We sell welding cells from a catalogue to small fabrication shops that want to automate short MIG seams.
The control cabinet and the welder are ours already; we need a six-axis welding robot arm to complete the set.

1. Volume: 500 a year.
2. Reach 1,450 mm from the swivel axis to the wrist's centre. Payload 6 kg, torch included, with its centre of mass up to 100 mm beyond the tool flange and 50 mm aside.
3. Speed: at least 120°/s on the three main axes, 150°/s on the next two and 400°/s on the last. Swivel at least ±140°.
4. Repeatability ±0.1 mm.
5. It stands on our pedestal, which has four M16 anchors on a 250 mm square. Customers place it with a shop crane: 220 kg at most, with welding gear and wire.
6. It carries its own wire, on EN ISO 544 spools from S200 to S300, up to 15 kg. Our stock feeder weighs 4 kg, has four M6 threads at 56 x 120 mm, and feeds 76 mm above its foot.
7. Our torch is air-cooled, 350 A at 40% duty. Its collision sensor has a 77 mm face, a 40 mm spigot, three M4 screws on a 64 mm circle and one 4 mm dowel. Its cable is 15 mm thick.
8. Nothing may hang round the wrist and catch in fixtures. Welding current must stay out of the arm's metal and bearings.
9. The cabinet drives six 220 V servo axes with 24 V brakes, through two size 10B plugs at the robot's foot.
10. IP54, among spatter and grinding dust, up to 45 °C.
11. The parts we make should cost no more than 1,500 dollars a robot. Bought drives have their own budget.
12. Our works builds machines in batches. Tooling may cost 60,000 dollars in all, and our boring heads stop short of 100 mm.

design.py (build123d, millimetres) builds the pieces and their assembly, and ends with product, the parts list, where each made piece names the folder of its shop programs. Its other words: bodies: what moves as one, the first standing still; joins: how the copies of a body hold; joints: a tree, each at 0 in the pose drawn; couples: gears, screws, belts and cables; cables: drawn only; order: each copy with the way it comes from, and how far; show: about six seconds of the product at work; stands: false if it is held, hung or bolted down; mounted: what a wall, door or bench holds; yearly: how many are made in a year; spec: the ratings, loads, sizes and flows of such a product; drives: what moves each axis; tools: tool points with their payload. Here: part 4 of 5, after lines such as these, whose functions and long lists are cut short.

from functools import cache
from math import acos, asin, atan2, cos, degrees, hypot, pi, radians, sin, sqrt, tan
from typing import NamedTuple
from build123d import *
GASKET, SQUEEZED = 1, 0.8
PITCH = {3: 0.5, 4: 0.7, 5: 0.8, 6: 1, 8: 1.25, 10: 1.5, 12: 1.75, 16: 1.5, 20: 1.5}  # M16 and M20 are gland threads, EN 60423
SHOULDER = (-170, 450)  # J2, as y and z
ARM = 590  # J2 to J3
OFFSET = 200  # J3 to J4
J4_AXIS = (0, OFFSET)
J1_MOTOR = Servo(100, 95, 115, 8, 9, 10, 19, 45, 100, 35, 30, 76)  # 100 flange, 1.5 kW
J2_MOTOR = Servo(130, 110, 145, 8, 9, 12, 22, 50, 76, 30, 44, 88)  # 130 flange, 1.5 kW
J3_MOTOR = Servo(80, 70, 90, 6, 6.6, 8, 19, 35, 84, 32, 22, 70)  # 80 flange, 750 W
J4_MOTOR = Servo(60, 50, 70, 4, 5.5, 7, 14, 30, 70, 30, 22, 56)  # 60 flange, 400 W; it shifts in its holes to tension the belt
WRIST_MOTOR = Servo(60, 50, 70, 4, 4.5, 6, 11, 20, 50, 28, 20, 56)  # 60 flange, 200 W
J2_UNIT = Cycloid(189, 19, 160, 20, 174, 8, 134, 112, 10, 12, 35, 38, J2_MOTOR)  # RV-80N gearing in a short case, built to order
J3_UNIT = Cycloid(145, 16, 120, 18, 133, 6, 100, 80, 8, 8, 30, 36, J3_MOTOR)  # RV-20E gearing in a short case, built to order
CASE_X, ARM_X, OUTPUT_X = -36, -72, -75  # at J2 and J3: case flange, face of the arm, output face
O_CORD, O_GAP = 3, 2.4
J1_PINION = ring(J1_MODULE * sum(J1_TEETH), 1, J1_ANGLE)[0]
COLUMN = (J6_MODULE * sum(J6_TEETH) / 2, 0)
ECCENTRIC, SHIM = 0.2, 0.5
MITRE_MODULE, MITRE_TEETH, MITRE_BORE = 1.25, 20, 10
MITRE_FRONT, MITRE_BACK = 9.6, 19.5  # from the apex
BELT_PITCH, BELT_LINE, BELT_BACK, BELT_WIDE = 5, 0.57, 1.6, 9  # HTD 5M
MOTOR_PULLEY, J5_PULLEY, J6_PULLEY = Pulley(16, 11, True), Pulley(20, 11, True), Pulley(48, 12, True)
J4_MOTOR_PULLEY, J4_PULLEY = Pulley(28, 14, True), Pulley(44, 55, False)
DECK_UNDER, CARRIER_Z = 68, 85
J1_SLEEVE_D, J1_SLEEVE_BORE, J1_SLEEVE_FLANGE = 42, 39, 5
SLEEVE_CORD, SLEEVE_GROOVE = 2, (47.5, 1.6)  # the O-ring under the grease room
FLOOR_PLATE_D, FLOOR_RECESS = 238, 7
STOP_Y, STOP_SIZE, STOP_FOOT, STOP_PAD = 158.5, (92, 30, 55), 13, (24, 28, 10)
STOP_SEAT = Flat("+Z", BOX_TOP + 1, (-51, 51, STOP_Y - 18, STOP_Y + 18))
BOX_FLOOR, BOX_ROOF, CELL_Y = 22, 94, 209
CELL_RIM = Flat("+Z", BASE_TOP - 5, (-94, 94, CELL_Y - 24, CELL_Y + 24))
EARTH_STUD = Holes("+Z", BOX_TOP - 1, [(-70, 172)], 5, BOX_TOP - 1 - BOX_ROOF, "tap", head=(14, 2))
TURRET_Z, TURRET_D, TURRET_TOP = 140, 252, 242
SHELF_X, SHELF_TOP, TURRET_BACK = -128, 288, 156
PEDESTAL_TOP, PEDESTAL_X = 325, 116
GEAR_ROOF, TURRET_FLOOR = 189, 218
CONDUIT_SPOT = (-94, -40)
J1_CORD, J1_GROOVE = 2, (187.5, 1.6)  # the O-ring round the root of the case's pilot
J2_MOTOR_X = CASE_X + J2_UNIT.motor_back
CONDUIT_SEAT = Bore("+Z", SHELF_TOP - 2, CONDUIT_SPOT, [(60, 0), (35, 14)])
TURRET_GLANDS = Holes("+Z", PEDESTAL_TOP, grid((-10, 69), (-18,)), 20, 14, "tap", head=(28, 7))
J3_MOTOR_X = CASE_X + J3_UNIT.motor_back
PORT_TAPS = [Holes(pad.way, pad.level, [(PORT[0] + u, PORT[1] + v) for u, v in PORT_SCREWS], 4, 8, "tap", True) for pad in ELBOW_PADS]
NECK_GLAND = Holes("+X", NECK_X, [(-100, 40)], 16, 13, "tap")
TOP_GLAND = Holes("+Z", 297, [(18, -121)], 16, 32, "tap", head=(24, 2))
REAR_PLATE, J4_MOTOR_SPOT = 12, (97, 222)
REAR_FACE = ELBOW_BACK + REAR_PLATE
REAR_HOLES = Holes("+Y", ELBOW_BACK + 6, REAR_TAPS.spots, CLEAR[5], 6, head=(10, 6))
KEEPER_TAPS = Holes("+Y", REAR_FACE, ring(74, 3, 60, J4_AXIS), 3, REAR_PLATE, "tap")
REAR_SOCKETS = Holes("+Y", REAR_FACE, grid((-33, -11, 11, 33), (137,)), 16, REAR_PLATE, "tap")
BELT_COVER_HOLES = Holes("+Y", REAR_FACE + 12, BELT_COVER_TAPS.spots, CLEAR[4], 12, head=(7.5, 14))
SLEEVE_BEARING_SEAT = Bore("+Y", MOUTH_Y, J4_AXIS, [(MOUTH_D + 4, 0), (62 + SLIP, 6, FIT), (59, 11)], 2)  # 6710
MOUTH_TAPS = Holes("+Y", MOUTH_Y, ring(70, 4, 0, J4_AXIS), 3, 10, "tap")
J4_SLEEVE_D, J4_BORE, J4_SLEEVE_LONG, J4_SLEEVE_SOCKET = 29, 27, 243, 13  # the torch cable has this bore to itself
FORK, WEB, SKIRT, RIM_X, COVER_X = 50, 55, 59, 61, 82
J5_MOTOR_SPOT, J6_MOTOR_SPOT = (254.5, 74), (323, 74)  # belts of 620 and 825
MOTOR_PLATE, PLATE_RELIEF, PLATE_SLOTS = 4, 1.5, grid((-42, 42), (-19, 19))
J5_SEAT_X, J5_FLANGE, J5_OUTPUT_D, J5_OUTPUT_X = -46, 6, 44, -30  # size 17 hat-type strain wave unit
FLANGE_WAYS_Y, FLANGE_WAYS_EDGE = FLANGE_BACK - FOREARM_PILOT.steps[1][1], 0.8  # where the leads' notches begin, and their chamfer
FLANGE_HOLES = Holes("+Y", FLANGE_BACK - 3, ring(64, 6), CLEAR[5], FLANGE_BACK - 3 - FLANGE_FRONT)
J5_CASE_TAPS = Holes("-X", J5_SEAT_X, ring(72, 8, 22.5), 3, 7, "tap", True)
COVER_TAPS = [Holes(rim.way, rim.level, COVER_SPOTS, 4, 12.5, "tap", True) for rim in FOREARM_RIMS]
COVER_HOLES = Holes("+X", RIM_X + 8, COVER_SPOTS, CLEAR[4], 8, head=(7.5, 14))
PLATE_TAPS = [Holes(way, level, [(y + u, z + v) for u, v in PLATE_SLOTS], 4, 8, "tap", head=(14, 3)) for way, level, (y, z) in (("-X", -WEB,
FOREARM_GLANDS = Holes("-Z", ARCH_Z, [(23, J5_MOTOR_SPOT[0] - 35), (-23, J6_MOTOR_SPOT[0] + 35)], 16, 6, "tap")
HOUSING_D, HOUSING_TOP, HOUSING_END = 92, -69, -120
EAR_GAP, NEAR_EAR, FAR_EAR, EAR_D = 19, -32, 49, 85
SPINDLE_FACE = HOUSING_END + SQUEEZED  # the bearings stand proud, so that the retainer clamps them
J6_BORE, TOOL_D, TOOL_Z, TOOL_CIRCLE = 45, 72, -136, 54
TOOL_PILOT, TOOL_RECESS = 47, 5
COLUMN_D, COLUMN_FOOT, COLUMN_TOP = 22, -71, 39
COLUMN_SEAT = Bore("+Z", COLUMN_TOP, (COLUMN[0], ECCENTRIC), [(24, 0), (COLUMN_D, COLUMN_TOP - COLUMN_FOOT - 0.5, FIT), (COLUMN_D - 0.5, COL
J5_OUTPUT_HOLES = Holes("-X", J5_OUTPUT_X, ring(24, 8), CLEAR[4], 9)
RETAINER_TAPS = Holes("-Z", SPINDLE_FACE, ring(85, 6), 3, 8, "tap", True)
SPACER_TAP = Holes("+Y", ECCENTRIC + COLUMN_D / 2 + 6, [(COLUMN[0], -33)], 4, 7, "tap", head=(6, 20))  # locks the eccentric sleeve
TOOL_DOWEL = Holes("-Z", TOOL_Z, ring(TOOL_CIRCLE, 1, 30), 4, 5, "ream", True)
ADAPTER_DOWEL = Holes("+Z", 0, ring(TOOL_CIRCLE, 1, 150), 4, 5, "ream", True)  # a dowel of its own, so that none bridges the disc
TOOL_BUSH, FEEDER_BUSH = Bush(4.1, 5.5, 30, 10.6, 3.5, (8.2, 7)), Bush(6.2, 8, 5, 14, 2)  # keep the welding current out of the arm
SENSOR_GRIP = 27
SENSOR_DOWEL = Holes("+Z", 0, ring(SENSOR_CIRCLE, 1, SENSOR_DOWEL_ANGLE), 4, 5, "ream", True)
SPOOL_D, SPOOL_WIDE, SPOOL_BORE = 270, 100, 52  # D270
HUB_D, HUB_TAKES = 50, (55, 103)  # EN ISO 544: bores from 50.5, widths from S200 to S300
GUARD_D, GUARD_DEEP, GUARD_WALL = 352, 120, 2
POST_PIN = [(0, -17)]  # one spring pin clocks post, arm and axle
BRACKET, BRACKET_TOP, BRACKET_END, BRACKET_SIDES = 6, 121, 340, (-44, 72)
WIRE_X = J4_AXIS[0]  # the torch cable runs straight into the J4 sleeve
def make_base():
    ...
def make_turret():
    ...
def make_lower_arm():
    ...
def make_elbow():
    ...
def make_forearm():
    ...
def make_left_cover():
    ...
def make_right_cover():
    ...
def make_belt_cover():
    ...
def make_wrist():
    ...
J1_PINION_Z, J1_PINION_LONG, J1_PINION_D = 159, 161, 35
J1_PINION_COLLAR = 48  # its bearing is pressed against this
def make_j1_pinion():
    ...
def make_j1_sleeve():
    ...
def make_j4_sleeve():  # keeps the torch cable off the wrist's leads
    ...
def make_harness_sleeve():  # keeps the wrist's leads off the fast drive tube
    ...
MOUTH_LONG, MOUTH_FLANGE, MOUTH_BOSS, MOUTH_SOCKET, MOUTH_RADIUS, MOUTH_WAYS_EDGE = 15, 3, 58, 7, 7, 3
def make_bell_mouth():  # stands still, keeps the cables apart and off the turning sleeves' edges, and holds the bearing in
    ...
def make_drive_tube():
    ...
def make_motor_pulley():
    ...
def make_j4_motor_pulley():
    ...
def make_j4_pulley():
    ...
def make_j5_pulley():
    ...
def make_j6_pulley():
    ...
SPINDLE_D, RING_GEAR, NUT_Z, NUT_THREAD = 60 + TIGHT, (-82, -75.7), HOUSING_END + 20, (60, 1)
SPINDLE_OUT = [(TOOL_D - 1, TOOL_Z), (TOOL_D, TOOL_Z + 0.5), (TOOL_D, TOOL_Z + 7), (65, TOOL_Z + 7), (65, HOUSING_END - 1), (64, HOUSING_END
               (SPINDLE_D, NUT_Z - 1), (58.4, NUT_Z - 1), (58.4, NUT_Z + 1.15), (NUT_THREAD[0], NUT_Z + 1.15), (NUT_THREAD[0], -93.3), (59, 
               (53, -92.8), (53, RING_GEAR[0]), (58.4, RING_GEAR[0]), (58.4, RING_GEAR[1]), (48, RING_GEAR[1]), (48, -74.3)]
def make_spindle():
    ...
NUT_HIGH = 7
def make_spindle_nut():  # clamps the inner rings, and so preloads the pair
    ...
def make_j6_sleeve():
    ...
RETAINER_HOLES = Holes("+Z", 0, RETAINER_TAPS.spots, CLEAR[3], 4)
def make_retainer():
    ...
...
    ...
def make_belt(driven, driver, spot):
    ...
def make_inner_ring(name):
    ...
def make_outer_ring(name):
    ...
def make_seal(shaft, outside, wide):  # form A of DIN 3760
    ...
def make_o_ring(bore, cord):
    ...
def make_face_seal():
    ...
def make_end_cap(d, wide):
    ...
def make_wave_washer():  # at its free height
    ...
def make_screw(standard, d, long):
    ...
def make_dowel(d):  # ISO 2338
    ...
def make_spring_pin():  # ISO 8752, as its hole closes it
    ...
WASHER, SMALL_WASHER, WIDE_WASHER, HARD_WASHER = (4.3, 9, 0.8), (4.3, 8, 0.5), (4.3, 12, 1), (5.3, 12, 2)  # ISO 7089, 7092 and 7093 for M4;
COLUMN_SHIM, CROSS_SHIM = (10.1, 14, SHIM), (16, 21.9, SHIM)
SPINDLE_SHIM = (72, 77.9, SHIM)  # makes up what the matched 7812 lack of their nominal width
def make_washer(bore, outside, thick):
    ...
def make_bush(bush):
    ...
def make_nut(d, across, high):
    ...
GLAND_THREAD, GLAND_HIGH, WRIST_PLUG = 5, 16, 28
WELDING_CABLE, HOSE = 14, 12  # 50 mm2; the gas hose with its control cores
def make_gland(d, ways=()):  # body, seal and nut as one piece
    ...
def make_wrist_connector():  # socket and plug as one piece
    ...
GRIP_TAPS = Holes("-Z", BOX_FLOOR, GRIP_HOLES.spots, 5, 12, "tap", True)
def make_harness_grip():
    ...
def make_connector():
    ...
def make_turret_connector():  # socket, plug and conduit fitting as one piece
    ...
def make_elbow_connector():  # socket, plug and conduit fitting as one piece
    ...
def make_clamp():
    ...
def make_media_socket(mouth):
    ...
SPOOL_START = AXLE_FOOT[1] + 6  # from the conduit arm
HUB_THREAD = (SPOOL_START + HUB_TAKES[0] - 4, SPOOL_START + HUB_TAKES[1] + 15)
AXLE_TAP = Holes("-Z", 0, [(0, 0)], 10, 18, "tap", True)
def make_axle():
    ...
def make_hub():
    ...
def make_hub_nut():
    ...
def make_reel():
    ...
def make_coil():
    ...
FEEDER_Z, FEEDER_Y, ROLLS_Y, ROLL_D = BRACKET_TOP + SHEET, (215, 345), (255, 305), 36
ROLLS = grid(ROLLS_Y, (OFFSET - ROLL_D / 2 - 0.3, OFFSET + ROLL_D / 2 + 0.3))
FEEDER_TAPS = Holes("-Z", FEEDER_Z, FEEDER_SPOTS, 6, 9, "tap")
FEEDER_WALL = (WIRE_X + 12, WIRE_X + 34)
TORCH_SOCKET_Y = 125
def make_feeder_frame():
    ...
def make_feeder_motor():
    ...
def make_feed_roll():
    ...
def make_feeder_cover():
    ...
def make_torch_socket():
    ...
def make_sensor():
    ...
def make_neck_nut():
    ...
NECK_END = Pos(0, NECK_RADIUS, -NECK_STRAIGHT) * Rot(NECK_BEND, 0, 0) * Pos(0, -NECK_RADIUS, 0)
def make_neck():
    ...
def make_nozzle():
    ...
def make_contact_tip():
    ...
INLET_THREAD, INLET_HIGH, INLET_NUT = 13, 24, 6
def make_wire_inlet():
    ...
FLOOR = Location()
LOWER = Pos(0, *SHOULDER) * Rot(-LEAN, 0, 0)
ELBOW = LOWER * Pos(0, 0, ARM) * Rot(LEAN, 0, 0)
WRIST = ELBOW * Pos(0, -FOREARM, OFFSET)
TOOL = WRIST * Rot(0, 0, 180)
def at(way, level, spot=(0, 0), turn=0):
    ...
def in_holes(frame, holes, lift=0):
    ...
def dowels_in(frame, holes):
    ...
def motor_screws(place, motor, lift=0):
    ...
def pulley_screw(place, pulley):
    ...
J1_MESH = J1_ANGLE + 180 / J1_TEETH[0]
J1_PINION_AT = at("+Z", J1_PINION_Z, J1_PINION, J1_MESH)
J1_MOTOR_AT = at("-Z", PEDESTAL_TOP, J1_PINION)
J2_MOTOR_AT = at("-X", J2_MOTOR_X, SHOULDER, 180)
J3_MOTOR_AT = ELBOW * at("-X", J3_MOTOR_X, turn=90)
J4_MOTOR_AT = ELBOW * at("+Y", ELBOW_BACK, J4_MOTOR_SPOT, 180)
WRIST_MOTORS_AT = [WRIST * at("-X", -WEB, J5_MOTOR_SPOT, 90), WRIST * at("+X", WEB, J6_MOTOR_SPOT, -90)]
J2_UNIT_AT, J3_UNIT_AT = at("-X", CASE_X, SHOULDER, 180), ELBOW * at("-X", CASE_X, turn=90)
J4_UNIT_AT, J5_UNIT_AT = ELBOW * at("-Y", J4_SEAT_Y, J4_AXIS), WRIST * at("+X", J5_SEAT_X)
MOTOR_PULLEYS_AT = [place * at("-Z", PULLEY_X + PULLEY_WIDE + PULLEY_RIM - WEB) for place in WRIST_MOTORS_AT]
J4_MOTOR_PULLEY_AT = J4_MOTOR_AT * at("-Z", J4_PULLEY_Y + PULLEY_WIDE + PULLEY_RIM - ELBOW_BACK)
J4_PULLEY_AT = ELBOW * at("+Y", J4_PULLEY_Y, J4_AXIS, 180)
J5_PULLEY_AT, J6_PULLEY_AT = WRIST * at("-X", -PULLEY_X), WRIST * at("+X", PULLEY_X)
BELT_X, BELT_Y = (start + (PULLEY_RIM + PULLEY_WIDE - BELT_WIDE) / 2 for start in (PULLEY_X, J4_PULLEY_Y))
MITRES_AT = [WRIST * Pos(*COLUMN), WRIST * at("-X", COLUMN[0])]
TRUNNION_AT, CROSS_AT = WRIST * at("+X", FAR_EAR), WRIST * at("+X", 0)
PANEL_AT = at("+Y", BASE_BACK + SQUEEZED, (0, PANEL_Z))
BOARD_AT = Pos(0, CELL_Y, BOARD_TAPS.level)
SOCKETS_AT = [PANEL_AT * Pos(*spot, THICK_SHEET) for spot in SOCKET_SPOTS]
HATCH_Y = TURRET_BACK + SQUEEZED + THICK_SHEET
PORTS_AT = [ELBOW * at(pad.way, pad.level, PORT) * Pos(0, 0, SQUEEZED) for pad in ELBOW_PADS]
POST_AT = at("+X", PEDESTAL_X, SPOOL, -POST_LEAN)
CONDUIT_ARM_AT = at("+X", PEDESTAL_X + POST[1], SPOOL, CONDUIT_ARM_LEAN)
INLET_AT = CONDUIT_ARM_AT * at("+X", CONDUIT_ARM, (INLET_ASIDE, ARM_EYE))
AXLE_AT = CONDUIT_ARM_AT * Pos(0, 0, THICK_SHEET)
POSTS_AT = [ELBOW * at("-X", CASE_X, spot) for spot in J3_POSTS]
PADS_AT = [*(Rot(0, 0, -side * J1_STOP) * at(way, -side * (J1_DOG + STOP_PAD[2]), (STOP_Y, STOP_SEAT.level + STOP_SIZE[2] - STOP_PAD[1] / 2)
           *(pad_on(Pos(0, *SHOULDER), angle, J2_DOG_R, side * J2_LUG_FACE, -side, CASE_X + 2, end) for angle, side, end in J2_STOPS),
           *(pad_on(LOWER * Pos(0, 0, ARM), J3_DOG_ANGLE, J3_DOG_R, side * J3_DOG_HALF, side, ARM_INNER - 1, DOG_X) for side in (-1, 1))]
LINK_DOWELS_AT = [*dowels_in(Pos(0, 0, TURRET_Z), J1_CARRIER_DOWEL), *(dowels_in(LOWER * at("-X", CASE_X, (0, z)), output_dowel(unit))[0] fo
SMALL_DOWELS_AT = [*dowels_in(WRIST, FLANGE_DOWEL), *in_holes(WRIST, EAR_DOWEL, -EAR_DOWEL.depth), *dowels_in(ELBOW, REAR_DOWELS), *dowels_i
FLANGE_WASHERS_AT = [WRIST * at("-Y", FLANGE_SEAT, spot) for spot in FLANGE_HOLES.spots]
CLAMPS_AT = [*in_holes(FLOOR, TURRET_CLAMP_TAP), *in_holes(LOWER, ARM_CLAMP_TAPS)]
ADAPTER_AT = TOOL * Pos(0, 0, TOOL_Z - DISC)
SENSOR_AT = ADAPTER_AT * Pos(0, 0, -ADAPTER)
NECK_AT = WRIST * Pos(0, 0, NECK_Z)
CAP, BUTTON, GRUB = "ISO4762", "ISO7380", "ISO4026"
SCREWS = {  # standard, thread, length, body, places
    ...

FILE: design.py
    "Rear plate screw": (CAP, 5, 16, "elbow", in_holes(ELBOW, REAR_HOLES)),
    "Keeper screw": (BUTTON, 3, 8, "elbow", in_holes(ELBOW, KEEPER_TAPS, KEEPER)),
    "Belt cover screw": (CAP, 4, 20, "elbow", in_holes(ELBOW, BELT_COVER_HOLES)),
    "Bell mouth screw": (BUTTON, 3, 10, "elbow", in_holes(ELBOW, MOUTH_TAPS, MOUTH_FLANGE)),
    "Right port screw": (BUTTON, 4, 10, "elbow", in_holes(ELBOW, PORT_TAPS[0], SQUEEZED + PORT_THICK)),
    "Left port screw": (BUTTON, 4, 10, "elbow", in_holes(ELBOW, PORT_TAPS[1], SQUEEZED + PORT_THICK)),
    "Bracket screw": (CAP, 8, 20, "elbow", in_holes(ELBOW, BRACKET_HOLES)),
    "Feeder screw": (CAP, 6, 20, "elbow", in_holes(ELBOW, FEEDER_TAPS, SHEET + BRACKET + FEEDER_BUSH.flange)),
    "J4 output screw": (CAP, 5, 25, "forearm", [place * Pos(0, 0, HARD_WASHER[2]) for place in FLANGE_WASHERS_AT]),
    "J5 case screw": (CAP, 3, 12, "forearm", in_holes(WRIST, J5_CASE_TAPS, J5_FLANGE)),
    "J5 motor screw": (CAP, 4, 10, "forearm", motor_screws(WRIST_MOTORS_AT[0], WRIST_MOTOR)),
    "J6 motor screw": (CAP, 4, 10, "forearm", motor_screws(WRIST_MOTORS_AT[1], WRIST_MOTOR)),
    "J5 plate screw": (BUTTON, 4, 10, "forearm", in_holes(WRIST, PLATE_TAPS[0], MOTOR_PLATE)),
    "J6 plate screw": (BUTTON, 4, 10, "forearm", in_holes(WRIST, PLATE_TAPS[1], MOTOR_PLATE)),
    "J5 motor pulley screw": (GRUB, 4, 4, "J5 rotor", [pulley_screw(MOTOR_PULLEYS_AT[0], MOTOR_PULLEY)]),
    "J6 motor pulley screw": (GRUB, 4, 4, "J6 rotor", [pulley_screw(MOTOR_PULLEYS_AT[1], MOTOR_PULLEY)]),
    "J5 pulley screw": (GRUB, 4, 4, "J5 input", [pulley_screw(J5_PULLEY_AT, J5_PULLEY)]),
    "J6 pulley screw": (GRUB, 4, 4, "J6 cross shaft", [pulley_screw(J6_PULLEY_AT, J6_PULLEY)]),
    "Right cover screw": (CAP, 4, 16, "forearm", in_holes(WRIST, COVER_TAPS[0], COVER_HOLES.depth)),
    "Left cover screw": (CAP, 4, 16, "forearm", in_holes(WRIST, COVER_HOLES)),
    "J5 output screw": (CAP, 4, 16, "wrist", [WRIST * at("+X", J5_OUTPUT_X + J5_OUTPUT_HOLES.depth, spot) for spot in J5_OUTPUT_HOLES.spots]),
    "Trunnion screw": (CAP, 3, 16, "wrist", in_holes(TRUNNION_AT, TRUNNION_HOLES)),
    "Retainer screw": (CAP, 3, 10, "wrist", in_holes(WRIST, RETAINER_TAPS, SQUEEZED + RETAINER_HOLES.depth)),
    "Spacer screw": (GRUB, 4, 6, "wrist", in_holes(WRIST, SPACER_TAP, -0.05)),
    "Mitre screw": (BUTTON, 4, 8, "J6 pinion", [MITRES_AT[0] * Pos(0, 0, WIDE_WASHER[2] - MITRE_FRONT)]),
    "Adapter screw": (CAP, 4, 45, "tool", in_holes(ADAPTER_AT, ADAPTER_HOLES[0], TOOL_BUSH.flange + SMALL_WASHER[2])),
    "Sensor screw": (CAP, 4, 35, "tool", in_holes(ADAPTER_AT, ADAPTER_HOLES[1], SENSOR_GRIP)),
}


def screws(name):
    return copies(make_screw(*SCREWS[name][:3]), SCREWS[name][4])


def copies(piece, places):
    return [place * piece for place in places]


if __name__ == "__main__":
    assembly = Compound(children=[
        FLOOR * make_base(),  # Base-1
        Pos(0, 0, FLOOR_RECESS - GASKET) * make_floor_gasket(),  # Floor gasket-1
        at("-Z", FLOOR_RECESS - SQUEEZED) * make_floor_plate(),  # Floor plate-1
        Pos(0, 0, DECK_UNDER) * make_j1_sleeve(),  # J1 sleeve-1
        Pos(0, 0, DECK_UNDER + SLEEVE_GROOVE[1] / 2) * make_o_ring(J1_SLEEVE_D, SLEEVE_CORD),  # J1 sleeve O-ring-1
        FLOOR * make_harness_grip(),  # Harness clamp-1
        PANEL_AT * Pos(0, 0, -SQUEEZED) * make_panel_gasket(),  # Panel gasket-1
        PANEL_AT * make_panel(),  # Connector panel-1
        *copies(make_connector(), [PANEL_AT * Pos(x, 0, THICK_SHEET) for x in (-PLUG_X, PLUG_X)]),  # Connector
        SOCKETS_AT[0] * make_media_socket(13),  # Welding socket-1
        SOCKETS_AT[1] * make_media_socket(20),  # Gas socket-1
        *copies(make_nut(5, 8, 4.7), [PANEL_AT * at("-Z", 0, EARTH_TAP.spots[0]), at("-Z", BOX_ROOF, EARTH_STUD.spots[0])]),  # Earth nut
        BOARD_AT * make_board(),  # Battery board-1
        Pos(0, 0, CELL_RIM.level) * make_lid_gasket(),  # Lid gasket-1
        Pos(0, 0, CELL_RIM.level + SQUEEZED) * make_battery_lid(),  # Battery lid-1
        Pos(0, STOP_Y, STOP_SEAT.level) * make_stop_block(),  # Stop block-1
        *copies(make_stop_pad(), PADS_AT),  # Stop pad
        *copies(make_dowel(8), LINK_DOWELS_AT),  # Large dowel
        *copies(make_dowel(4), SMALL_DOWELS_AT),  # Small dowel

        Pos(0, 0, TURRET_Z) * make_j1_carrier(),  # J1 carrier-1
        Pos(0, 0, TURRET_Z) * make_j1_case(),  # J1 case-1
        Pos(0, 0, TURRET_Z) * make_centre_gear(),  # J1 centre gear-1
        Pos(0, 0, TURRET_Z + J1_GROOVE[1] / 2) * make_o_ring(183, J1_CORD),  # J1 case O-ring-1
        *copies(make_o_ring(50, O_CORD), [Pos(0, 0, CARRIER_Z + O_GAP / 2), *(LOWER * at("+X", OUTPUT_X + O_GAP / 2, (0, z)) for z in (0, ARM))]),  # Carrier O-ring
        *copies(make_inner_ring("6810"), [Pos(0, 0, GEAR_ROOF + 1), WRIST * at("-X", RIM_X)]),  # Inner ring 6810
        *copies(make_outer_ring("6810"), [Pos(0, 0, GEAR_ROOF + 1), WRIST * at("-X", RIM_X)]),  # Outer ring 6810
        J1_PINION_AT * at("-Z", J1_PINION_COLLAR) * make_inner_ring("6807"),  # Inner ring 6807-1
        J1_PINION_AT * at("-Z", J1_PINION_COLLAR) * make_outer_ring("6807"),  # Outer ring 6807-1
        at("-Z", GEAR_ROOF + 17) * make_seal(J1_SLEEVE_D, 55, 7),  # J1 sleeve seal-1
        at("-Z", GEAR_ROOF + 8, J1_PINION) * make_seal(J1_PINION_D, 50, 7),  # J1 pinion seal-1
        J1_PINION_AT * make_j1_pinion(),  # J1 pinion-1
        J1_MOTOR_AT * make_stator(J1_MOTOR),  # J1 stator-1
        at("-Z", PEDESTAL_TOP, J1_PINION, -J1_MESH) * make_rotor(J1_MOTOR),  # J1 rotor-1
        J1_MOTOR_AT * make_brake(J1_MOTOR),  # J1 brake-1
        J1_MOTOR_AT * make_encoder(J1_MOTOR),  # J1 encoder-1

        FLOOR * make_turret(),  # Turret-1
        at("-Y", TURRET_BACK + GASKET) * make_hatch_gasket(),  # Hatch gasket-1
        at("-Y", HATCH_Y) * make_hatch(),  # Turret hatch-1
        at("+Y", HATCH_Y, HATCH_GLANDS.spots[0]) * make_gland(20, ((0, WELDING_CABLE),)),  # Welding gland-1
        at("+Y", HATCH_Y, HATCH_GLANDS.spots[1]) * make_gland(20, ((0, HOSE),)),  # Hatch gland-1
        at("+Z", CONDUIT_SEAT.level, CONDUIT_SPOT) * make_turret_connector(),  # Turret connector-1
        *copies(make_gland(20), in_holes(FLOOR, TURRET_GLANDS)),  # Turret gland
        *copies(make_clamp(), CLAMPS_AT),  # Cable clamp

        J2_UNIT_AT * make_case(J2_UNIT),  # J2 case-1
        LOWER * at("-X", CASE_X) * make_carrier(J2_UNIT),  # J2 carrier-1
        J2_UNIT_AT * make_input_gear(J2_UNIT),  # J2 input gear-1
        J2_UNIT_AT * Pos(0, 0, -J2_UNIT.pilot - O_GAP / 2) * make_o_ring(153, O_CORD),  # J2 case O-ring-1
        at("-X", J2_MOTOR_X - 5, SHOULDER) * make_seal(J2_UNIT.hub, 50, 7),  # J2 input seal-1
        J2_MOTOR_AT * make_stator(J2_MOTOR),  # J2 stator-1
        J2_MOTOR_AT * make_rotor(J2_MOTOR),  # J2 rotor-1
        J2_MOTOR_AT * make_brake(J2_MOTOR),  # J2 brake-1
        J2_MOTOR_AT * make_encoder(J2_MOTOR),  # J2 encoder-1
        LOWER * make_lower_arm(),  # Lower arm-1

        J3_UNIT_AT * make_case(J3_UNIT),  # J3 case-1
        LOWER * at("-X", CASE_X, (0, ARM)) * make_carrier(J3_UNIT),  # J3 carrier-1
        J3_UNIT_AT * make_input_gear(J3_UNIT),  # J3 input gear-1
        J3_UNIT_AT * Pos(0, 0, -J3_UNIT.pilot - O_GAP / 2) * make_o_ring(113, O_CORD),  # J3 case O-ring-1
        ELBOW * at("-X", J3_MOTOR_X - 5) * make_seal(J3_UNIT.hub, 45, 7),  # J3 input seal-1
        J3_MOTOR_AT * make_stator(J3_MOTOR),  # J3 stator-1
        J3_MOTOR_AT * make_rotor(J3_MOTOR),  # J3 rotor-1
        J3_MOTOR_AT * make_brake(J3_MOTOR),  # J3 brake-1
        J3_MOTOR_AT * make_encoder(J3_MOTOR),  # J3 encoder-1

        ELBOW * make_elbow(),  # Elbow housing-1
        *copies(make_stop_post(), POSTS_AT),  # Stop post
        *copies(make_port_gasket(), [place * Pos(0, 0, -SQUEEZED) for place in PORTS_AT]),  # Port gasket
        PORTS_AT[0] * make_elbow_connector(),  # Elbow connector-1
        PORTS_AT[1] * make_port_plate(),  # Port plate-1
        *copies(make_gland(16), [*in_holes(ELBOW, NECK_GLAND), in_holes(ELBOW, TOP_GLAND)[0] * Rot(0, 0, -90), *in_holes(WRIST, FOREARM_GLANDS)]),  # Arm gland
        *copies(make_wrist_connector(), in_holes(ELBOW, REAR_SOCKETS)),  # Wrist connector
        ELBOW * make_rear_plate(),  # Rear plate-1
        J4_UNIT_AT * make_j4_spline(),  # J4 circular spline-1
        J4_UNIT_AT * make_j4_flexspline(),  # J4 flexspline-1
        J4_UNIT_AT * make_j4_wave(),  # J4 wave generator-1
        ELBOW * at("+Y", TUBE_Y, J4_AXIS) * make_drive_tube(),  # J4 drive tube-1
        ELBOW * at("-Y", REAR_FACE, J4_AXIS) * make_inner_ring("6711"),  # Inner ring 6711-1
        ELBOW * at("-Y", REAR_FACE, J4_AXIS) * make_outer_ring("6711"),  # Outer ring 6711-1
        ELBOW * at("-Y", REAR_FACE + KEEPER, J4_AXIS) * make_keeper(),  # Bearing keeper-1
        J4_PULLEY_AT * make_j4_pulley(),  # J4 pulley-1
        J4_MOTOR_PULLEY_AT * make_j4_motor_pulley(),  # J4 motor pulley-1
        ELBOW * at("-Y", BELT_Y + BELT_WIDE, J4_AXIS) * make_belt(J4_PULLEY, J4_MOTOR_PULLEY, (J4_MOTOR_SPOT[0], J4_MOTOR_SPOT[1] - OFFSET)),  # J4 belt-1
        J4_MOTOR_AT * make_stator(J4_MOTOR),  # J4 stator-1
        J4_MOTOR_AT * make_rotor(J4_MOTOR),  # J4 rotor-1
        J4_MOTOR_AT * make_brake(J4_MOTOR),  # J4 brake-1
        J4_MOTOR_AT * make_encoder(J4_MOTOR),  # J4 encoder-1
        *copies(make_washer(*WASHER), motor_screws(J4_MOTOR_AT, J4_MOTOR)),  # J4 motor washer
        ELBOW * at("-Y", REAR_FACE + GASKET) * make_belt_gasket(),  # Belt cover gasket-1
        ELBOW * make_belt_cover(),  # Belt cover-1
        ELBOW * at("-Y", SLEEVE_BEARING_SEAT.level, J4_AXIS) * make_inner_ring("6710"),  # Inner ring 6710-1
        ELBOW * at("-Y", SLEEVE_BEARING_SEAT.level, J4_AXIS) * make_outer_ring("6710"),  # Outer ring 6710-1

        ELBOW * at("+Y", SLEEVE_BEARING_SEAT.level, J4_AXIS) * make_bell_mouth(),  # Bell mouth-1

        WRIST * make_forearm(),  # Forearm-1
        *copies(make_washer(*HARD_WASHER), FLANGE_WASHERS_AT),  # J4 output washer
        WRIST * at("+Y", FLANGE_HOLES.level - J4_SLEEVE_SOCKET) * make_j4_sleeve(),  # J4 sleeve-1
        WRIST * at("+Y", FLANGE_WAYS_Y) * make_harness_sleeve(),  # Harness sleeve-1
        *copies(make_motor_plate(), [place * Rot(0, 0, 90) for place in WRIST_MOTORS_AT]),  # Motor plate
        *copies(make_stator(WRIST_MOTOR), WRIST_MOTORS_AT),  # Wrist stator
        *copies(make_rotor(WRIST_MOTOR), WRIST_MOTORS_AT),  # Wrist rotor
        *copies(make_brake(WRIST_MOTOR), WRIST_MOTORS_AT),  # Wrist brake
        *copies(make_encoder(WRIST_MOTOR), WRIST_MOTORS_AT),  # Wrist encoder
        *copies(make_motor_pulley(), MOTOR_PULLEYS_AT),  # Wrist motor pulley
        J5_UNIT_AT * make_j5_spline(),  # J5 circular spline-1
        J5_UNIT_AT * make_j5_flexspline(),  # J5 flexspline-1
        J5_UNIT_AT * make_j5_wave(),  # J5 wave generator-1
        J5_PULLEY_AT * make_j5_pulley(),  # J5 pulley-1
        WRIST * at("+X", -BELT_X - BELT_WIDE) * make_belt(J5_PULLEY, MOTOR_PULLEY, J5_MOTOR_SPOT),  # J5 belt-1
        J6_PULLEY_AT * make_j6_pulley(),  # J6 pulley-1
        WRIST * at("+X", BELT_X) * make_belt(J6_PULLEY, MOTOR_PULLEY, J6_MOTOR_SPOT),  # J6 belt-1
        *copies(make_cover_gasket(), [WRIST * at("+X", x) for x in (-RIM_X - GASKET, RIM_X)]),  # Cover gasket
        WRIST * make_right_cover(),  # Right cover-1
        WRIST * make_left_cover(),  # Left cover-1

        WRIST * make_wrist(),  # Wrist body-1
        WRIST * at("+X", FAR_EAR) * make_face_seal(),  # J5 seal-1
        TRUNNION_AT * make_trunnion(),  # Trunnion-1
        CROSS_AT * make_cross_shaft(),  # Cross shaft-1
        CROSS_AT * Pos(0, 0, PULLEY_KEY_X) * make_key(J6_PULLEY.bore, PULLEY_KEY),  # Pulley key-1
        CROSS_AT * Pos(0, 0, CROSS_BEARINGS[0]) * make_inner_ring("688"),  # Inner ring 688-1
        CROSS_AT * Pos(0, 0, CROSS_BEARINGS[0]) * make_outer_ring("688"),  # Outer ring 688-1
        CROSS_AT * Pos(0, 0, CROSS_BEARINGS[0] - WAVE_GAP) * make_wave_washer(),  # Wave washer-1
        CROSS_AT * Pos(0, 0, CROSS_BEARINGS[1]) * make_inner_ring("6900"),  # Inner ring 6900-1
        CROSS_AT * Pos(0, 0, CROSS_BEARINGS[1]) * make_outer_ring("6900"),  # Outer ring 6900-1
        CROSS_AT * Pos(0, 0, CROSS_COLLAR[0]) * make_washer(*CROSS_SHIM),  # Cross shaft shim-1
        *copies(make_mitre(), MITRES_AT),  # Mitre gear
        *copies(make_key(MITRE_BORE, MITRE_KEY), [place * Pos(0, 0, -MITRE_KEY_BACK) for place in MITRES_AT]),  # Mitre key
        MITRES_AT[0] * Pos(0, 0, -MITRE_FRONT) * make_washer(*WIDE_WASHER),  # Mitre washer-1
        MITRES_AT[0] * Pos(0, 0, -MITRE_BACK - SHIM) * make_washer(*COLUMN_SHIM),  # Column shim-1
        WRIST * Pos(*COLUMN) * make_j6_pinion(),  # J6 pinion-1
        *copies(make_inner_ring("6800"), [WRIST * Pos(*COLUMN, z) for z in COLUMN_BEARINGS]),  # Inner ring 6800
        *copies(make_outer_ring("6800"), [WRIST * Pos(*COLUMN, z) for z in COLUMN_BEARINGS]),  # Outer ring 6800
        WRIST * Pos(*COLUMN, COLUMN_BEARINGS[2] - SPACER_LONG) * make_spacer(),  # Column spacer-1
        WRIST * Pos(*COLUMN) * make_column_sleeve(),  # Column sleeve-1
        WRIST * Pos(*COLUMN_SEAT.spot, COLUMN_TOP - 1) * make_end_cap(COLUMN_D, 7),  # Column cap-1
        CROSS_AT * make_ear_cap(),  # Ear cap-1
        TOOL * make_spindle(),  # J6 spindle-1
        *copies(make_inner_ring("7812"), [WRIST * Pos(0, 0, HOUSING_END + z) for z in (0, 10)]),  # Inner ring 7812
        *copies(make_outer_ring("7812"), [WRIST * Pos(0, 0, HOUSING_END + z) for z in (0, 10)]),  # Outer ring 7812
        WRIST * Pos(0, 0, NUT_Z) * make_washer(*SPINDLE_SHIM),  # Spindle shim-1
        WRIST * Pos(0, 0, NUT_Z) * make_spindle_nut(),  # Spindle nut-1
        WRIST * Pos(0, 0, RING_GEAR[1] + 0.85) * make_o_ring(48, 2),  # Spindle O-ring-1
        WRIST * Pos(0, 0, SPINDLE_FACE - GASKET) * make_retainer_gasket(),  # Retainer gasket-1
        WRIST * Pos(0, 0, HOUSING_END) * make_retainer(),  # J6 retainer-1
        WRIST * Pos(0, 0, HOUSING_END - 8) * make_seal(65, 75, 5),  # J6 seal-1

        *copies(make_dowel(4), [*dowels_in(TOOL, TOOL_DOWEL), *dowels_in(ADAPTER_AT, ADAPTER_DOWEL), *dowels_in(SENSOR_AT, SENSOR_DOWEL)]),  # Tool dowel
        TOOL * Pos(0, 0, TOOL_Z + TOOL_RECESS) * make_j6_sleeve(),  # J6 sleeve-1
        TOOL * Pos(0, 0, TOOL_Z) * make_disc(),  # Insulating disc-1
        ADAPTER_AT * make_adapter(),  # Torch adapter-1
        *copies(make_bush(TOOL_BUSH), in_holes(ADAPTER_AT, ADAPTER_HOLES[0])),  # Adapter bush
        *copies(make_washer(*SMALL_WASHER), in_holes(ADAPTER_AT, ADAPTER_HOLES[0], TOOL_BUSH.flange)),  # Adapter washer
        SENSOR_AT * make_sensor(),  # Collision sensor-1
        NECK_AT * make_neck_nut(),  # Neck nut-1
        NECK_AT * make_neck(),  # Torch neck-1
        NECK_AT * NECK_END * make_contact_tip(),  # Contact tip-1
        NECK_AT * NECK_END * make_nozzle(),  # Gas nozzle-1

        POST_AT * make_post(),  # Spool post-1
        CONDUIT_ARM_AT * make_conduit_arm(),  # Conduit arm-1
        POST_AT * Pos(*POST_PIN[0], 1) * make_spring_pin(),  # Axle pin-1
        INLET_AT * make_wire_inlet(),  # Wire inlet-1
        INLET_AT * Pos(0, 0, -THICK_SHEET - INLET_NUT) * make_nut(12, 17, INLET_NUT),  # Inlet nut-1
        CONDUIT_ARM_AT * at("+Z", THICK_SHEET, turn=GUARD_TURN) * make_guard(),  # Spool guard-1
        *copies(make_washer(*WIDE_WASHER), in_holes(CONDUIT_ARM_AT, GUARD_TAPS, GUARD_WALL)),  # Guard washer
        AXLE_AT * make_axle(),  # Spool axle-1
        AXLE_AT * make_hub(),  # Spool hub-1
        AXLE_AT * Pos(0, 0, SPOOL_START) * make_reel(),  # Spool-1
        AXLE_AT * Pos(0, 0, SPOOL_START) * make_coil(),  # Welding wire-1
        AXLE_AT * Pos(0, 0, SPOOL_START + SPOOL_WIDE) * make_hub_nut(),  # Hub nut-1

        ELBOW * make_bracket(),  # Feeder bracket-1
        ELBOW * Pos(0, 0, BRACKET_TOP) * make_feeder_pad(),  # Feeder insulator-1
        *copies(make_bush(FEEDER_BUSH), in_holes(ELBOW, FEEDER_TAPS, SHEET + BRACKET)),  # Feeder bush
        ELBOW * make_feeder_frame(),  # Feeder frame-1
        ELBOW * at("+X", FEEDER_WALL[1], (sum(ROLLS_Y) / 2, OFFSET - 12)) * make_feeder_motor(),  # Feeder motor-1
        *copies(make_feed_roll(), [ELBOW * at("+X", WIRE_X, spot) for spot in ROLLS]),  # Feed roll
        ELBOW * make_feeder_cover(),  # Feeder cover-1
        ELBOW * at("+Y", TORCH_SOCKET_Y, (WIRE_X, OFFSET), 180) * make_torch_socket(),  # Torch socket-1

        *screws("J1 carrier screw"),  # J1 carrier screw
        *screws("J1 sleeve screw"),  # J1 sleeve screw
        *screws("Floor screw"),  # Floor screw
        *screws("Panel screw"),  # Panel screw
        *screws("Connector screw"),  # Connector screw
        *screws("Earth screw"),  # Earth screw
        *screws("Earth stud"),  # Earth stud
        *screws("Harness clamp screw"),  # Harness clamp screw
        *screws("Lid screw"),  # Lid screw
        *screws("Board screw"),  # Board screw
        *screws("Stop screw"),  # Stop screw
        *screws("J1 case screw"),  # J1 case screw
        *screws("J1 motor screw"),  # J1 motor screw
        *screws("J1 pinion screw"),  # J1 pinion screw
        *screws("J2 case screw"),  # J2 case screw
        *screws("J2 motor screw"),  # J2 motor screw
        *screws("J2 end screw"),  # J2 end screw
        *screws("J1 grease plug"),  # J1 grease plug
        *screws("J1 drain plug"),  # J1 drain plug
        *screws("J2 grease plug"),  # J2 grease plug
        *screws("Conduit screw"),  # Conduit screw
        *screws("Hatch screw"),  # Hatch screw
        *screws("Turret bond screw"),  # Turret bond screw
        *screws("Socket screw"),  # Socket screw
        *screws("Turret clamp screw"),  # Turret clamp screw
        *screws("Post screw"),  # Post screw
        *screws("Axle screw"),  # Axle screw
        *screws("Guard screw"),  # Guard screw
        *screws("J2 output screw"),  # J2 output screw
        *screws("J3 output screw"),  # J3 output screw
        *screws("Arm grease plug"),  # Arm grease plug
        *screws("Arm clamp screw"),  # Arm clamp screw
        *screws("Arm bond screw"),  # Arm bond screw
        *screws("Stop post screw"),  # Stop post screw
        *screws("J3 case screw"),  # J3 case screw
        *screws("J3 drain plug"),  # J3 drain plug
        *screws("J3 motor screw"),  # J3 motor screw
        *screws("J3 end screw"),  # J3 end screw
        *screws("J4 case screw"),  # J4 case screw
        *screws("J4 motor screw"),  # J4 motor screw
        *screws("J4 motor pulley screw"),  # J4 motor pulley screw
        *screws("J4 pulley screw"),  # J4 pulley screw
        *screws("Rear plate screw"),  # Rear plate screw
        *screws("Keeper screw"),  # Keeper screw
        *screws("Belt cover screw"),  # Belt cover screw
        *screws("Bell mouth screw"),  # Bell mouth screw
        *screws("Right port screw"),  # Right port screw
        *screws("Left port screw"),  # Left port screw
        *screws("Bracket screw"),  # Bracket screw
        *screws("Feeder screw"),  # Feeder screw
        *screws("J4 output screw"),  # J4 output screw
        *screws("J5 case screw"),  # J5 case screw
        *screws("J5 motor screw"),  # J5 motor screw
        *screws("J6 motor screw"),  # J6 motor screw
        *screws("J5 plate screw"),  # J5 plate screw
        *screws("J6 plate screw"),  # J6 plate screw
        *screws("J5 motor pulley screw"),  # J5 motor pulley screw
        *screws("J6 motor pulley screw"),  # J6 motor pulley screw
        *screws("J5 pulley screw"),  # J5 pulley screw
        *screws("J6 pulley screw"),  # J6 pulley screw
        *screws("Right cover screw"),  # Right cover screw
        *screws("Left cover screw"),  # Left cover screw
        *screws("J5 output screw"),  # J5 output screw
        *screws("Trunnion screw"),  # Trunnion screw
        *screws("Retainer screw"),  # Retainer screw
        *screws("Spacer screw"),  # Spacer screw
        *screws("Mitre screw"),  # Mitre screw
        *screws("Adapter screw"),  # Adapter screw
        *screws("Sensor screw"),  # Sensor screw
    ])


# ---------------------------------------------------------------- the product

ORANGE, GREY, BLACK = "#f0600f paint", "#454548 paint", "black paint"
EAST, WEST, BACK, FRONT, ABOVE, BELOW = [1, 0, 0], [-1, 0, 0], [0, 1, 0], [0, -1, 0], [0, 0, 1], [0, 0, -1]
FRAMES = {"base": FLOOR, "turret": FLOOR, "lower arm": LOWER, "elbow": ELBOW, "forearm": WRIST, "wrist": WRIST, "tool": WRIST}


def where(place, *spot):
    return [round(c, 3) for c in (place * Pos(*spot)).position]


def along(place, *way):
    return [round(c, 5) for c in ((place * Pos(*way)).position - place.position).normalized()]


def names(*pieces):
    """Copies: "Pin-2" is that one, "Pin*3" the first three, a row of SCREWS all of it, any other name its first."""
    found = []
    for piece in pieces:
        name, _, count = piece.partition("*")
        count = int(count or (len(SCREWS[name][4]) if name in SCREWS else 1))
        found += [piece] if piece[0] == "@" or piece[-2] == "-" else [f"{name}-{k + 1}" for k in range(count)]
    return found


def made(name, material, finish, **more):
    return {name: {"folder": name.lower().replace(" ", "_"), "material": material, "finish": finish, **more}}


def threads(*taps):
    found = [{"male": False, "d": t.d, "pitch": PITCH[t.d], "from": where(p, 0, 0, 0), "to": where(p, 0, 0, -t.depth)} for t in taps for p in in_holes(FLOOR, t)]
    return {"threads": found} if found else {}


def thread(male, d, pitch, start, end):
    return {"threads": [{"male": male, "d": d, "pitch": pitch, "from": [0, 0, start], "to": [0, 0, end]}]}


def bought(title, *parts):
    """The pieces of one bought unit, each as name, material, finish, grams and, if it has any, threads."""
    return {name: {"bought": title, "material": material, "finish": finish, "grams": grams, **(more[0] if more else {})} for name, material, finish, grams, *more in parts}


def servo(name, motor, rating, grams):
    tapped = threads(shaft_tap(motor)) if motor in (J2_MOTOR, J3_MOTOR) else {}
    return bought(f"AC servo motor 220 V {rating}, {motor.side} flange, with 24 V brake and 17-bit absolute encoder",
                  (f"{name} stator", "steel", BLACK, grams * 0.55), (f"{name} rotor", "steel", "steel", grams * 0.22, tapped),
                  (f"{name} brake", "steel", BLACK, grams * 0.18), (f"{name} encoder", "aluminium", BLACK, grams * 0.05))


def reducer(name, unit, title, case, carrier, pinion):
    return bought(title, (f"{name} case", "steel", "blackened steel", case), (f"{name} carrier", "steel", "blackened steel", carrier, threads(output_taps(unit))), (f"{name} input gear", "steel", "steel", pinion))


def rubber(name, title, grams):
    return bought(title, (name, "rubber NBR", "black rubber", grams))


PIECES = {
    **made("Base", "cast iron", GREY), **made("Turret", "ductile iron", ORANGE), **made("Lower arm", "ductile iron", ORANGE),
    **made("Elbow housing", "aluminium A356", ORANGE), **made("Forearm", "aluminium A356", ORANGE), **made("Wrist body", "aluminium A356", ORANGE),
    **made("Left cover", "aluminium A356", ORANGE), **made("Right cover", "aluminium A356", ORANGE), **made("Belt cover", "aluminium A356", ORANGE),
    **made("Rear plate", "aluminium 6061-T6", ORANGE), **made("Stop block", "mild steel S235", "blackened steel"), **made("Spool post", "mild steel S235", BLACK),
    **made("Floor plate", "mild steel S235", GREY), **made("Connector panel", "mild steel S235", "zinc steel"), **made("Turret hatch", "mild steel S235", ORANGE),
    **made("Port plate", "mild steel S235", BLACK), **made("Motor plate", "mild steel S235", "zinc steel"), **made("Bearing keeper", "mild steel S235", "zinc steel"),
    **made("Feeder bracket", "structural steel S355", GREY), **made("Conduit arm", "structural steel S355", BLACK), **made("Feeder insulator", "acetal (POM)", "black plastic"),
    **made("Panel gasket", "rubber NBR", "black rubber"), **made("Hatch gasket", "rubber NBR", "black rubber"), **made("Cover gasket", "rubber NBR", "black rubber"),
    **made("Belt cover gasket", "rubber NBR", "black rubber"), **made("Floor gasket", "rubber NBR", "black rubber"), **made("Port gasket", "rubber NBR", "black rubber"),
    **made("Retainer gasket", "rubber NBR", "black rubber"), **made("Stop pad", "rubber NBR", "black rubber"), **made("Lid gasket", "rubber NBR", "black rubber"),
    **made("Battery lid", "mild steel S235", GREY), **made("Stop post", "steel C45", "blackened steel"), **made("Ear cap", "aluminium 6061-T6", ORANGE),
    **made("J1 pinion", "alloy steel 42CrMo4", "steel"), **made("J6 pinion", "alloy steel 42CrMo4", "steel"), **made("Column sleeve", "steel C45", "steel"),
    **made("J6 spindle", "alloy steel 42CrMo4", "blackened steel", **thread(True, *NUT_THREAD, SPINDLE_OUT[12][1], SPINDLE_OUT[10][1])),
    **made("Spindle nut", "steel C45", "steel", **thread(False, *NUT_THREAD, 0, NUT_HIGH)), **made("Bell mouth", "acetal (POM)", "black plastic"),
    **made("Cross shaft", "steel C45", "steel"), **made("Trunnion", "steel C45", "steel"), **made("J4 drive tube", "steel C45", "steel"),
    **made("Column spacer", "steel C45", "steel"), **made("J6 retainer", "steel C45", "blackened steel"),
    **made("J1 sleeve", "steel C45", "steel"), **made("J4 sleeve", "stainless steel 304", "stainless steel"), **made("J6 sleeve", "acetal (POM)", "black plastic"),
    **made("Harness sleeve", "stainless steel 304", "stainless steel"),
    **made("Wrist motor pulley", "aluminium 6061-T6", "aluminium"), **made("J4 motor pulley", "aluminium 6061-T6", "aluminium"), **made("J4 pulley", "aluminium 6061-T6", "aluminium"),
    **made("J5 pulley", "aluminium 6061-T6", "aluminium"), **made("J6 pulley", "aluminium 7075-T6", "aluminium"),
    **made("Insulating disc", "phenolic laminate", "black plastic"), **made("Torch adapter", "aluminium 6061-T6", "aluminium"),
    **made("Spool guard", "PC", "clear"), **made("Battery board", "FR4", "green plastic"),
    **servo("J1", J1_MOTOR, "1.5 kW 4.8 N m 3000 rpm", 5800), **servo("J2", J2_MOTOR, "1.5 kW 4.8 N m 3000 rpm", 7600), **servo("J3", J3_MOTOR, "750 W 2.4 N m 3000 rpm", 3200),
    **servo("J4", J4_MOTOR, "400 W 1.27 N m 3000 rpm", 1600), **servo("Wrist", WRIST_MOTOR, "200 W 0.64 N m 3000 rpm", 1200),
    **bought("hollow cycloidal reducer of the RV-50C class, 32.54:1, with main bearings and centre gear", ("J1 case", "steel", "blackened steel", 5000),
             ("J1 carrier", "steel", "steel", 9600, threads(J1_CARRIER_TAPS)), ("J1 centre gear", "steel", "steel", 1200)),
    **reducer("J2", J2_UNIT, "cycloidal reducer with RV-80N gearing, 129:1, with main bearings, short case and output face built to order", 3400, 5900, 250),
    **reducer("J3", J3_UNIT, "cycloidal reducer with RV-20E gearing, 121:1, with main bearings, short case and output face built to order", 1600, 3100, 200),
    **bought("hollow strain wave reducer, size 32, 50:1, large bore 50, with crossed roller bearing, short case and output face built to order", ("J4 circular spline", "steel", "steel", 830),
             ("J4 flexspline", "steel", "steel", 560, threads(J4_OUTPUT_TAPS)), ("J4 wave generator", "steel", "steel", 410)),
    **bought("hat-type strain wave reducer, size 17, 80:1, with crossed roller bearing and input shaft", ("J5 circular spline", "steel", "steel", 380),
             ("J5 flexspline", "steel", "steel", 200, threads(J5_OUTPUT_TAPS)), ("J5 wave generator", "steel", "steel", 90)),
    **bought("case-hardened and lapped mitre gear, module 1.25, 20 teeth, bore 10, with keyway", ("Mitre gear", "steel", "steel", 20)),
    **bought("parallel key DIN 6885 A 4x4x10", ("Pulley key", "steel", "steel", 1.1)), **bought("parallel key DIN 6885 A 3x3x8", ("Mitre key", "steel", "steel", 0.5)),
    **bought("shim 10x14, 0.3 to 0.7, chosen at assembly", ("Column shim", "steel", "steel", 0.3)), **bought("shim DIN 988 16x22, 0.3 to 0.7, chosen at assembly", ("Cross shaft shim", "steel", "steel", 0.7)),
    **bought("bearing housing shim 72x78, 0.4 to 1.1, chosen at assembly", ("Spindle shim", "steel", "steel", 2.7)),
    **bought("curved bearing preload washer 12x15.7x0.4", ("Wave washer", "spring steel", "blackened steel", 0.25, {"flexible": True})),
    **bought("slotted spring pin ISO 8752 6x26", ("Axle pin", "spring steel", "blackened steel", 3.6)),
    **bought("washer ISO 7093 M4", ("Mitre washer", "steel", "steel", 0.8)), **bought("washer ISO 7093 M4, zinc-plated", ("Guard washer", "steel", "zinc steel", 0.8)),
    **bought("washer ISO 7092 M4", ("Adapter washer", "steel", "steel", 0.1)), **bought("hardened washer 5.3x12x2", ("J4 output washer", "steel", "blackened steel", 1.4)),
    **bought("insulating bush M4x30 with a cup for the head", ("Adapter bush", "PPS-GF40", "black plastic", 1.4)), **bought("insulating shoulder bush M6", ("Feeder bush", "PPS-GF40", "black plastic", 0.6)),
    **rubber("J4 belt", "toothed belt HTD 380-5M-9", 13), **rubber("J5 belt", "toothed belt HTD 620-5M-9", 21), **rubber("J6 belt", "toothed belt HTD 825-5M-9", 28),
    **{f"{side} ring {size}": {"bought": f"BEARING {size}"} for side in ("Inner", "Outer") for size in ("688", "6800", "6900")},
    **{name: part for size, grams in (("6710", 36), ("6711", 52), ("6807", 30), ("6810", 52)) for name, part in
       bought(f"thin-section ball bearing {size}-2RS", (f"Inner ring {size}", "steel", "steel", grams * 0.35), (f"Outer ring {size}", "steel", "steel", grams * 0.65)).items()},
    **bought("angular contact ball bearing 7812, 25 degrees, one of a preloaded pair matched back to back", ("Inner ring 7812", "steel", "steel", 37), ("Outer ring 7812", "steel", "steel", 68)),
    **rubber("J1 sleeve seal", "lip seal NBR 42x55x7", 11), **rubber("J1 pinion seal", "lip seal NBR 35x50x7", 11), **rubber("J2 input seal", "lip seal NBR 35x50x7", 11),
    **rubber("J3 input seal", "lip seal NBR 30x45x7", 10), **rubber("J6 seal", "lip seal NBR 65x75x5", 10),
    **rubber("J5 seal", "axial lip seal NBR 76x96x3", 8),
    **bought("end cap seal NBR 22x7", ("Column cap", "rubber NBR", ORANGE, 4)),
    "J1 case O-ring": {"bought": "ORING 183x2"}, "J2 case O-ring": {"bought": "ORING 153x3"}, "J3 case O-ring": {"bought": "ORING 113x3"},
    "Carrier O-ring": {"bought": "ORING 50x3"}, "Spindle O-ring": {"bought": "ORING 48x2"}, "J1 sleeve O-ring": {"bought": "ORING 42x2"},
    "Tool dowel": {"bought": "ISO2338 4x8"}, "Small dowel": {"bought": "ISO2338 4x8"}, "Large dowel": {"bought": "ISO2338 8x20"},
    "Earth nut": {"bought": "ISO4032 M5"}, "J4 motor washer": {"bought": "ISO7089 M4"},
    **bought("short cable gland M20 for one cable of 14", ("Welding gland", "brass", "nickel", 22, thread(True, 20, 1.5, 0, -GLAND_THREAD))),
    **bought("short cable gland M20 for one cable of 12", ("Hatch gland", "brass", "nickel", 24, thread(True, 20, 1.5, 0, -GLAND_THREAD))),
    **bought("short cable gland M20 with two-hole seal", ("Turret gland", "brass", "nickel", 24, thread(True, 20, 1.5, 0, -GLAND_THREAD))),
    **bought("short cable gland M16 with two-hole seal", ("Arm gland", "brass", "nickel", 17, thread(True, 16, 1.5, 0, -GLAND_THREAD))),
    **bought("keyed circular bulkhead connector M16, 7 poles and screen, 250 V 5 A, coded for power or encoder, with plug", ("Wrist connector", "brass", "nickel", 35, thread(True, 16, 1.5, 0, -REAR_PLATE))),
    **bought("keyed heavy-duty bulkhead connector, size 10B, 42 poles and earth, 250 V 10 A, with flange seal", ("Connector", "aluminium", "grey paint", 160)),
    **bought("keyed flange connector, 8 poles of 16 A and 48 of 5 A, 250 V, straight, for conduit NW 17, with flange seal", ("Turret connector", "PA6", "black plastic", 70)),
    **bought("keyed flange connector, 8 poles of 16 A and 48 of 5 A, 250 V, angled, for conduit NW 17", ("Elbow connector", "PA6", "black plastic", 85)),
    **bought("split strain relief bar with grommets for eight cables", ("Harness clamp", "PA6", "black plastic", 70, threads(GRIP_TAPS))), **bought("twin cable clamp with inserts for 14 and 12", ("Cable clamp", "PA6", "black plastic", 5)),
    **bought("insulated panel socket for welding current, EN 60974-12, 35 to 50 mm2, 400 A", ("Welding socket", "PA6", "black plastic", 70)),
    **bought("keyed panel socket for a gas hose and four control cores", ("Gas socket", "PA6", "black plastic", 40)),
    **bought("air-cooled robot MIG torch 350 A with collision sensor", ("Collision sensor", "aluminium", "#9a9a9a paint", 700), ("Neck nut", "brass", "brass", 30),
             ("Torch neck", "copper", "black plastic", 150), ("Contact tip", "copper", "copper", 10), ("Gas nozzle", "copper", "nickel", 55)),
    **bought("spool hub with friction brake, for EN ISO 544 spools S200 to S300", ("Spool axle", "steel", "zinc steel", 510, threads(AXLE_TAP)),
             ("Spool hub", "PA6", "black plastic", 200, thread(True, HUB_D, 3, *HUB_THREAD[::-1]))),
    **bought("flanged nut for a spool hub", ("Hub nut", "PA6", "black plastic", 60, thread(False, HUB_D, 3, 0, 14))),
    **bought("spool D270 of welding wire ER70S-6, 1.2", ("Spool", "PS", "#3a3a3a plastic", 700), ("Welding wire", "steel", "copper", 12000)),
    **bought("insulating wire conduit bulkhead fitting M12", ("Wire inlet", "PA6-GF30", "black plastic", 8, thread(True, 12, 1.5, 0, -INLET_THREAD))),
    **bought("lock nut M12x1.5", ("Inlet nut", "PA6-GF30", "black plastic", 1, thread(False, 12, 1.5, 0, INLET_NUT))),
    **bought("MIG feed unit, four rolls, with gear motor 24 V 80 W", ("Feeder frame", "aluminium", "aluminium", 1300, threads(FEEDER_TAPS)), ("Feeder motor", "steel", BLACK, 1700),
             ("Feed roll", "steel", "steel", 100), ("Feeder cover", "PC", "clear", 90), ("Torch socket", "brass", "copper", 600)),
    **{name: {"bought": f"{standard} M{d}x{long}", "finish": "zinc steel" if "Earth" in name or "bond" in name else "blackened steel"} for name, (standard, d, long, *_) in SCREWS.items()},
}


def motor_case(name, copy=1):
    return [f"{name} {part}-{copy}" for part in ("stator", "brake", "encoder")]


FEEDER = ["Feeder frame", "Feeder motor", "Feeder cover", "Torch socket"]
FEED = {"front drive roll": 720, "front pressure roll": -720, "rear drive roll": 720, "rear pressure roll": -720}
TORCH = ["Collision sensor", "Neck nut", "Torch neck", "Contact tip", "Gas nozzle"]
BODIES = {
    "base": ["Base"],

    "turret": ["Turret", "J1 case", "J1 case O-ring", "Outer ring 6810-1", "Outer ring 6807", "J1 sleeve seal", "J1 pinion seal", *motor_case("J1"), "Hatch gasket", "Turret hatch",
               "Welding gland", "Hatch gland", "Stop pad-3", "Stop pad-4", "Turret connector", "Turret gland*2", "Cable clamp-1", "J2 case", "J2 case O-ring", "J2 input seal", *motor_case("J2"),
               "Spool post", "Conduit arm", "Wire inlet", "Inlet nut", "Axle pin", "Spool guard", "Guard washer*4", "Spool axle"],
    "lower arm": ["Lower arm", "J2 carrier", "J3 carrier", "Carrier O-ring-2", "Carrier O-ring-3", "Cable clamp-2", "Cable clamp-3", "Cable clamp-4",
                  "Large dowel-2", "Large dowel-3", "Stop pad-5", "Stop pad-6"],
    "elbow": ["Elbow housing", "J3 case", "J3 case O-ring", "J3 input seal", *motor_case("J3"), "Port gasket*2", "Elbow connector", "Port plate", "Arm gland*2", "Wrist connector*4", "Rear plate", "J4 circular spline",
              "Outer ring 6711", "Bearing keeper", "J4 belt", *motor_case("J4"), "J4 motor washer*4", "Belt cover gasket", "Belt cover", "Outer ring 6710", "Bell mouth",
              "Stop post*2", *names("Small dowel*6")[2:], "Feeder bracket", "Feeder insulator", "Feeder bush*4", *FEEDER],
    "forearm": ["Forearm", "J4 flexspline", "Small dowel-1", "J4 output washer*6", "J4 sleeve", "Harness sleeve", "Inner ring 6710", "Motor plate*2", *motor_case("Wrist"), *motor_case("Wrist", 2), "J5 circular spline", "J5 belt", "J6 belt",
                "J5 seal", "Outer ring 6810-2", "Arm gland-3", "Arm gland-4", "Cover gasket*2", "Right cover", "Left cover"],
    "wrist": ["Wrist body", "J5 flexspline", "Trunnion", "Inner ring 6810-2", "Outer ring 688", "Outer ring 6900", "Outer ring 6800*3", "Column sleeve", "Column cap", "Ear cap",
              "Small dowel-2", "Wave washer", "Cross shaft shim", "Outer ring 7812*2", "Spindle shim", "Retainer gasket", "J6 retainer", "J6 seal"],
    "tool": ["J6 spindle", "Inner ring 7812*2", "Spindle nut", "Spindle O-ring", "J6 sleeve", "Tool dowel*3", "Insulating disc", "Torch adapter", "Adapter bush*6", "Adapter washer*6", *TORCH],
    "J1 input": ["J1 centre gear", "Inner ring 6810-1"], "J1 rotor": ["J1 rotor", "J1 pinion", "Inner ring 6807"],
    "J2 rotor": ["J2 rotor", "J2 input gear"], "J3 rotor": ["J3 rotor", "J3 input gear"],
    "J4 input": ["J4 wave generator", "J4 drive tube", "Inner ring 6711", "J4 pulley"], "J4 rotor": ["J4 rotor", "J4 motor pulley"],
    "J5 input": ["J5 wave generator", "J5 pulley"], "J5 rotor": ["Wrist rotor-1", "Wrist motor pulley-1"],
    "J6 pinion": ["J6 pinion", "Inner ring 6800*3", "Column spacer", "Column shim", "Mitre gear-1", "Mitre key-1", "Mitre washer"],
    "J6 cross shaft": ["Cross shaft", "Inner ring 688", "Inner ring 6900", "Mitre gear-2", "Mitre key-2", "Pulley key", "J6 pulley"],
    "J6 rotor": ["Wrist rotor-2", "Wrist motor pulley-2"],
    "spool": ["Spool hub", "Spool", "Welding wire", "Hub nut"], **{roll: [f"Feed roll-{k}"] for k, roll in enumerate(FEED, 1)},
}


def hinge(name, on, moves, spot, axis, **more):
    return {"name": name, "type": "hinge", "on": on, "moves": moves, "at": spot, "axis": axis, **more}


def shaft(name, on, place, axis):
    return hinge(name, on, name, where(place, 0, 0, 0), axis)


def couple(follows, drive, *between, **more):
    return {"follows": follows, "drive": drive, "between": names(*between), **more}


def drive(joint, motor, copy, rated, peak, speed, **more):
    return {"joint": joint, "by": [f"{motor} stator-{copy}", f"{motor} rotor-{copy}"], "rated": rated, "peak": peak, "speed": speed, "brake": True, **more}


def put(way, travel, *pieces):
    return {"put": names(*pieces), "from": way, "travel": travel}


def each(way, travel, *pieces):
    return [put(way, travel, *([piece] if isinstance(piece, str) else piece)) for piece in pieces]


def group(name, first, *steps):
    return {"group": name, "steps": [{"put": names(*first)}, *steps]}


def bearing(size, copy=1):
    return [f"Inner ring {size}-{copy}", f"Outer ring {size}-{copy}"]


def whole_motor(name, copy=1):
    return [*motor_case(name, copy), f"{name} rotor-{copy}"]


def screw_in(name):
    return put(along(SCREWS[name][4][0], 0, 0, 1), SCREWS[name][2] + 40, name)


def pad_in(copy):
    return put(along(PADS_AT[copy - 1], 0, 0, 1), 20, f"Stop pad-{copy}")


def belt_on(joint):  # the belt is endless: it is slipped over the pulleys, and its motor then slid to tension it
    return {"put": names(f"{joint} belt"), "in_place": "wound"}


def dowelled(joint, copy, way):  # on the bench, with an anvil under the carrier, so that the main bearings take none of the force
    return group(f"{joint} reducer", [f"{joint} carrier", f"{joint} case"], put(way, 20, f"Large dowel-{copy}"))


def wrist_drive(joint, copy, way):
    return [group(f"{joint} motor", whole_motor("Wrist", copy), put(way, 30, f"Motor plate-{copy}"), screw_in(f"{joint} motor screw"), put(way, 30, f"Wrist motor pulley-{copy}"), screw_in(f"{joint} motor pulley screw")),
            put(way, 120, f"@{joint} motor"), screw_in(f"{joint} plate screw"), belt_on(joint)]


ORDER = [  # leads are pulled in before the plate or cover over them, and gears are greased before their plugs; neither is a step
    {"put": ["Base-1"]},
    group("stop", ["Stop block"], pad_in(1), pad_in(2)),
    put(ABOVE, 30, "Large dowel-4", "Large dowel-5"), put(ABOVE, 50, "@stop"), screw_in("Stop screw"),
    group("centre gear", ["J1 centre gear"], put(ABOVE, 20, *bearing("6810"))),
    dowelled("J1", 1, BELOW),
    group("turret", ["Turret"], pad_in(3), pad_in(4), *each(BELOW, 90, "J1 sleeve seal", "J1 pinion seal", "J1 case O-ring", "@centre gear", "@J1 reducer"),
          screw_in("J1 case screw"), put(BELOW, 20, "Carrier O-ring-1")),
    put(ABOVE, 100, "@turret"), screw_in("J1 carrier screw"), *each(BELOW, 230, "J1 sleeve O-ring", "J1 sleeve"), screw_in("J1 sleeve screw"),
    {"put": ["Harness clamp-1"], "path": [[0, 0, 8], [0, 110, 0]]}, screw_in("Harness clamp screw"), screw_in("Earth stud"), {"put": ["Earth nut-2"], "path": [[0, 0, -15], [0, 90, 0]]},
    *each(BELOW, 40, "Floor gasket", "Floor plate"), screw_in("Floor screw"),
    group("J1 pinion", ["J1 pinion"], put(BELOW, 60, *bearing("6807"))),
    group("J1 motor", whole_motor("J1"), put(BELOW, 60, "@J1 pinion"), screw_in("J1 pinion screw")),
    put(ABOVE, 30, "Turret gland*2"), put(ABOVE, 200, "@J1 motor"), screw_in("J1 motor screw"), screw_in("J1 grease plug"), screw_in("J1 drain plug"),
    dowelled("J2", 2, WEST),
    put(EAST, 40, "J2 input seal"), *each(WEST, 60, "J2 case O-ring", "@J2 reducer"), screw_in("J2 case screw"), screw_in("J2 grease plug"),
    group("J2 motor", whole_motor("J2"), put(WEST, 60, "J2 input gear"), screw_in("J2 end screw")),
    put(EAST, 110, "@J2 motor"), screw_in("J2 motor screw"),
    group("lower arm", ["Lower arm"], pad_in(5), pad_in(6)),
    *each(WEST, 80, "Carrier O-ring-2", "@lower arm"), screw_in("J2 output screw"), screw_in("Turret bond screw"), screw_in("Arm bond screw"),
    group("J3 motor", whole_motor("J3"), put(WEST, 60, "J3 input gear"), screw_in("J3 end screw")),
    dowelled("J3", 3, WEST),
    group("elbow", ["Elbow housing"], put(EAST, 50, "J3 input seal"), *each(WEST, 60, "J3 case O-ring", "@J3 reducer"), screw_in("J3 case screw"),
          put(WEST, 40, "Carrier O-ring-3", "Stop post*2"), screw_in("Stop post screw")),
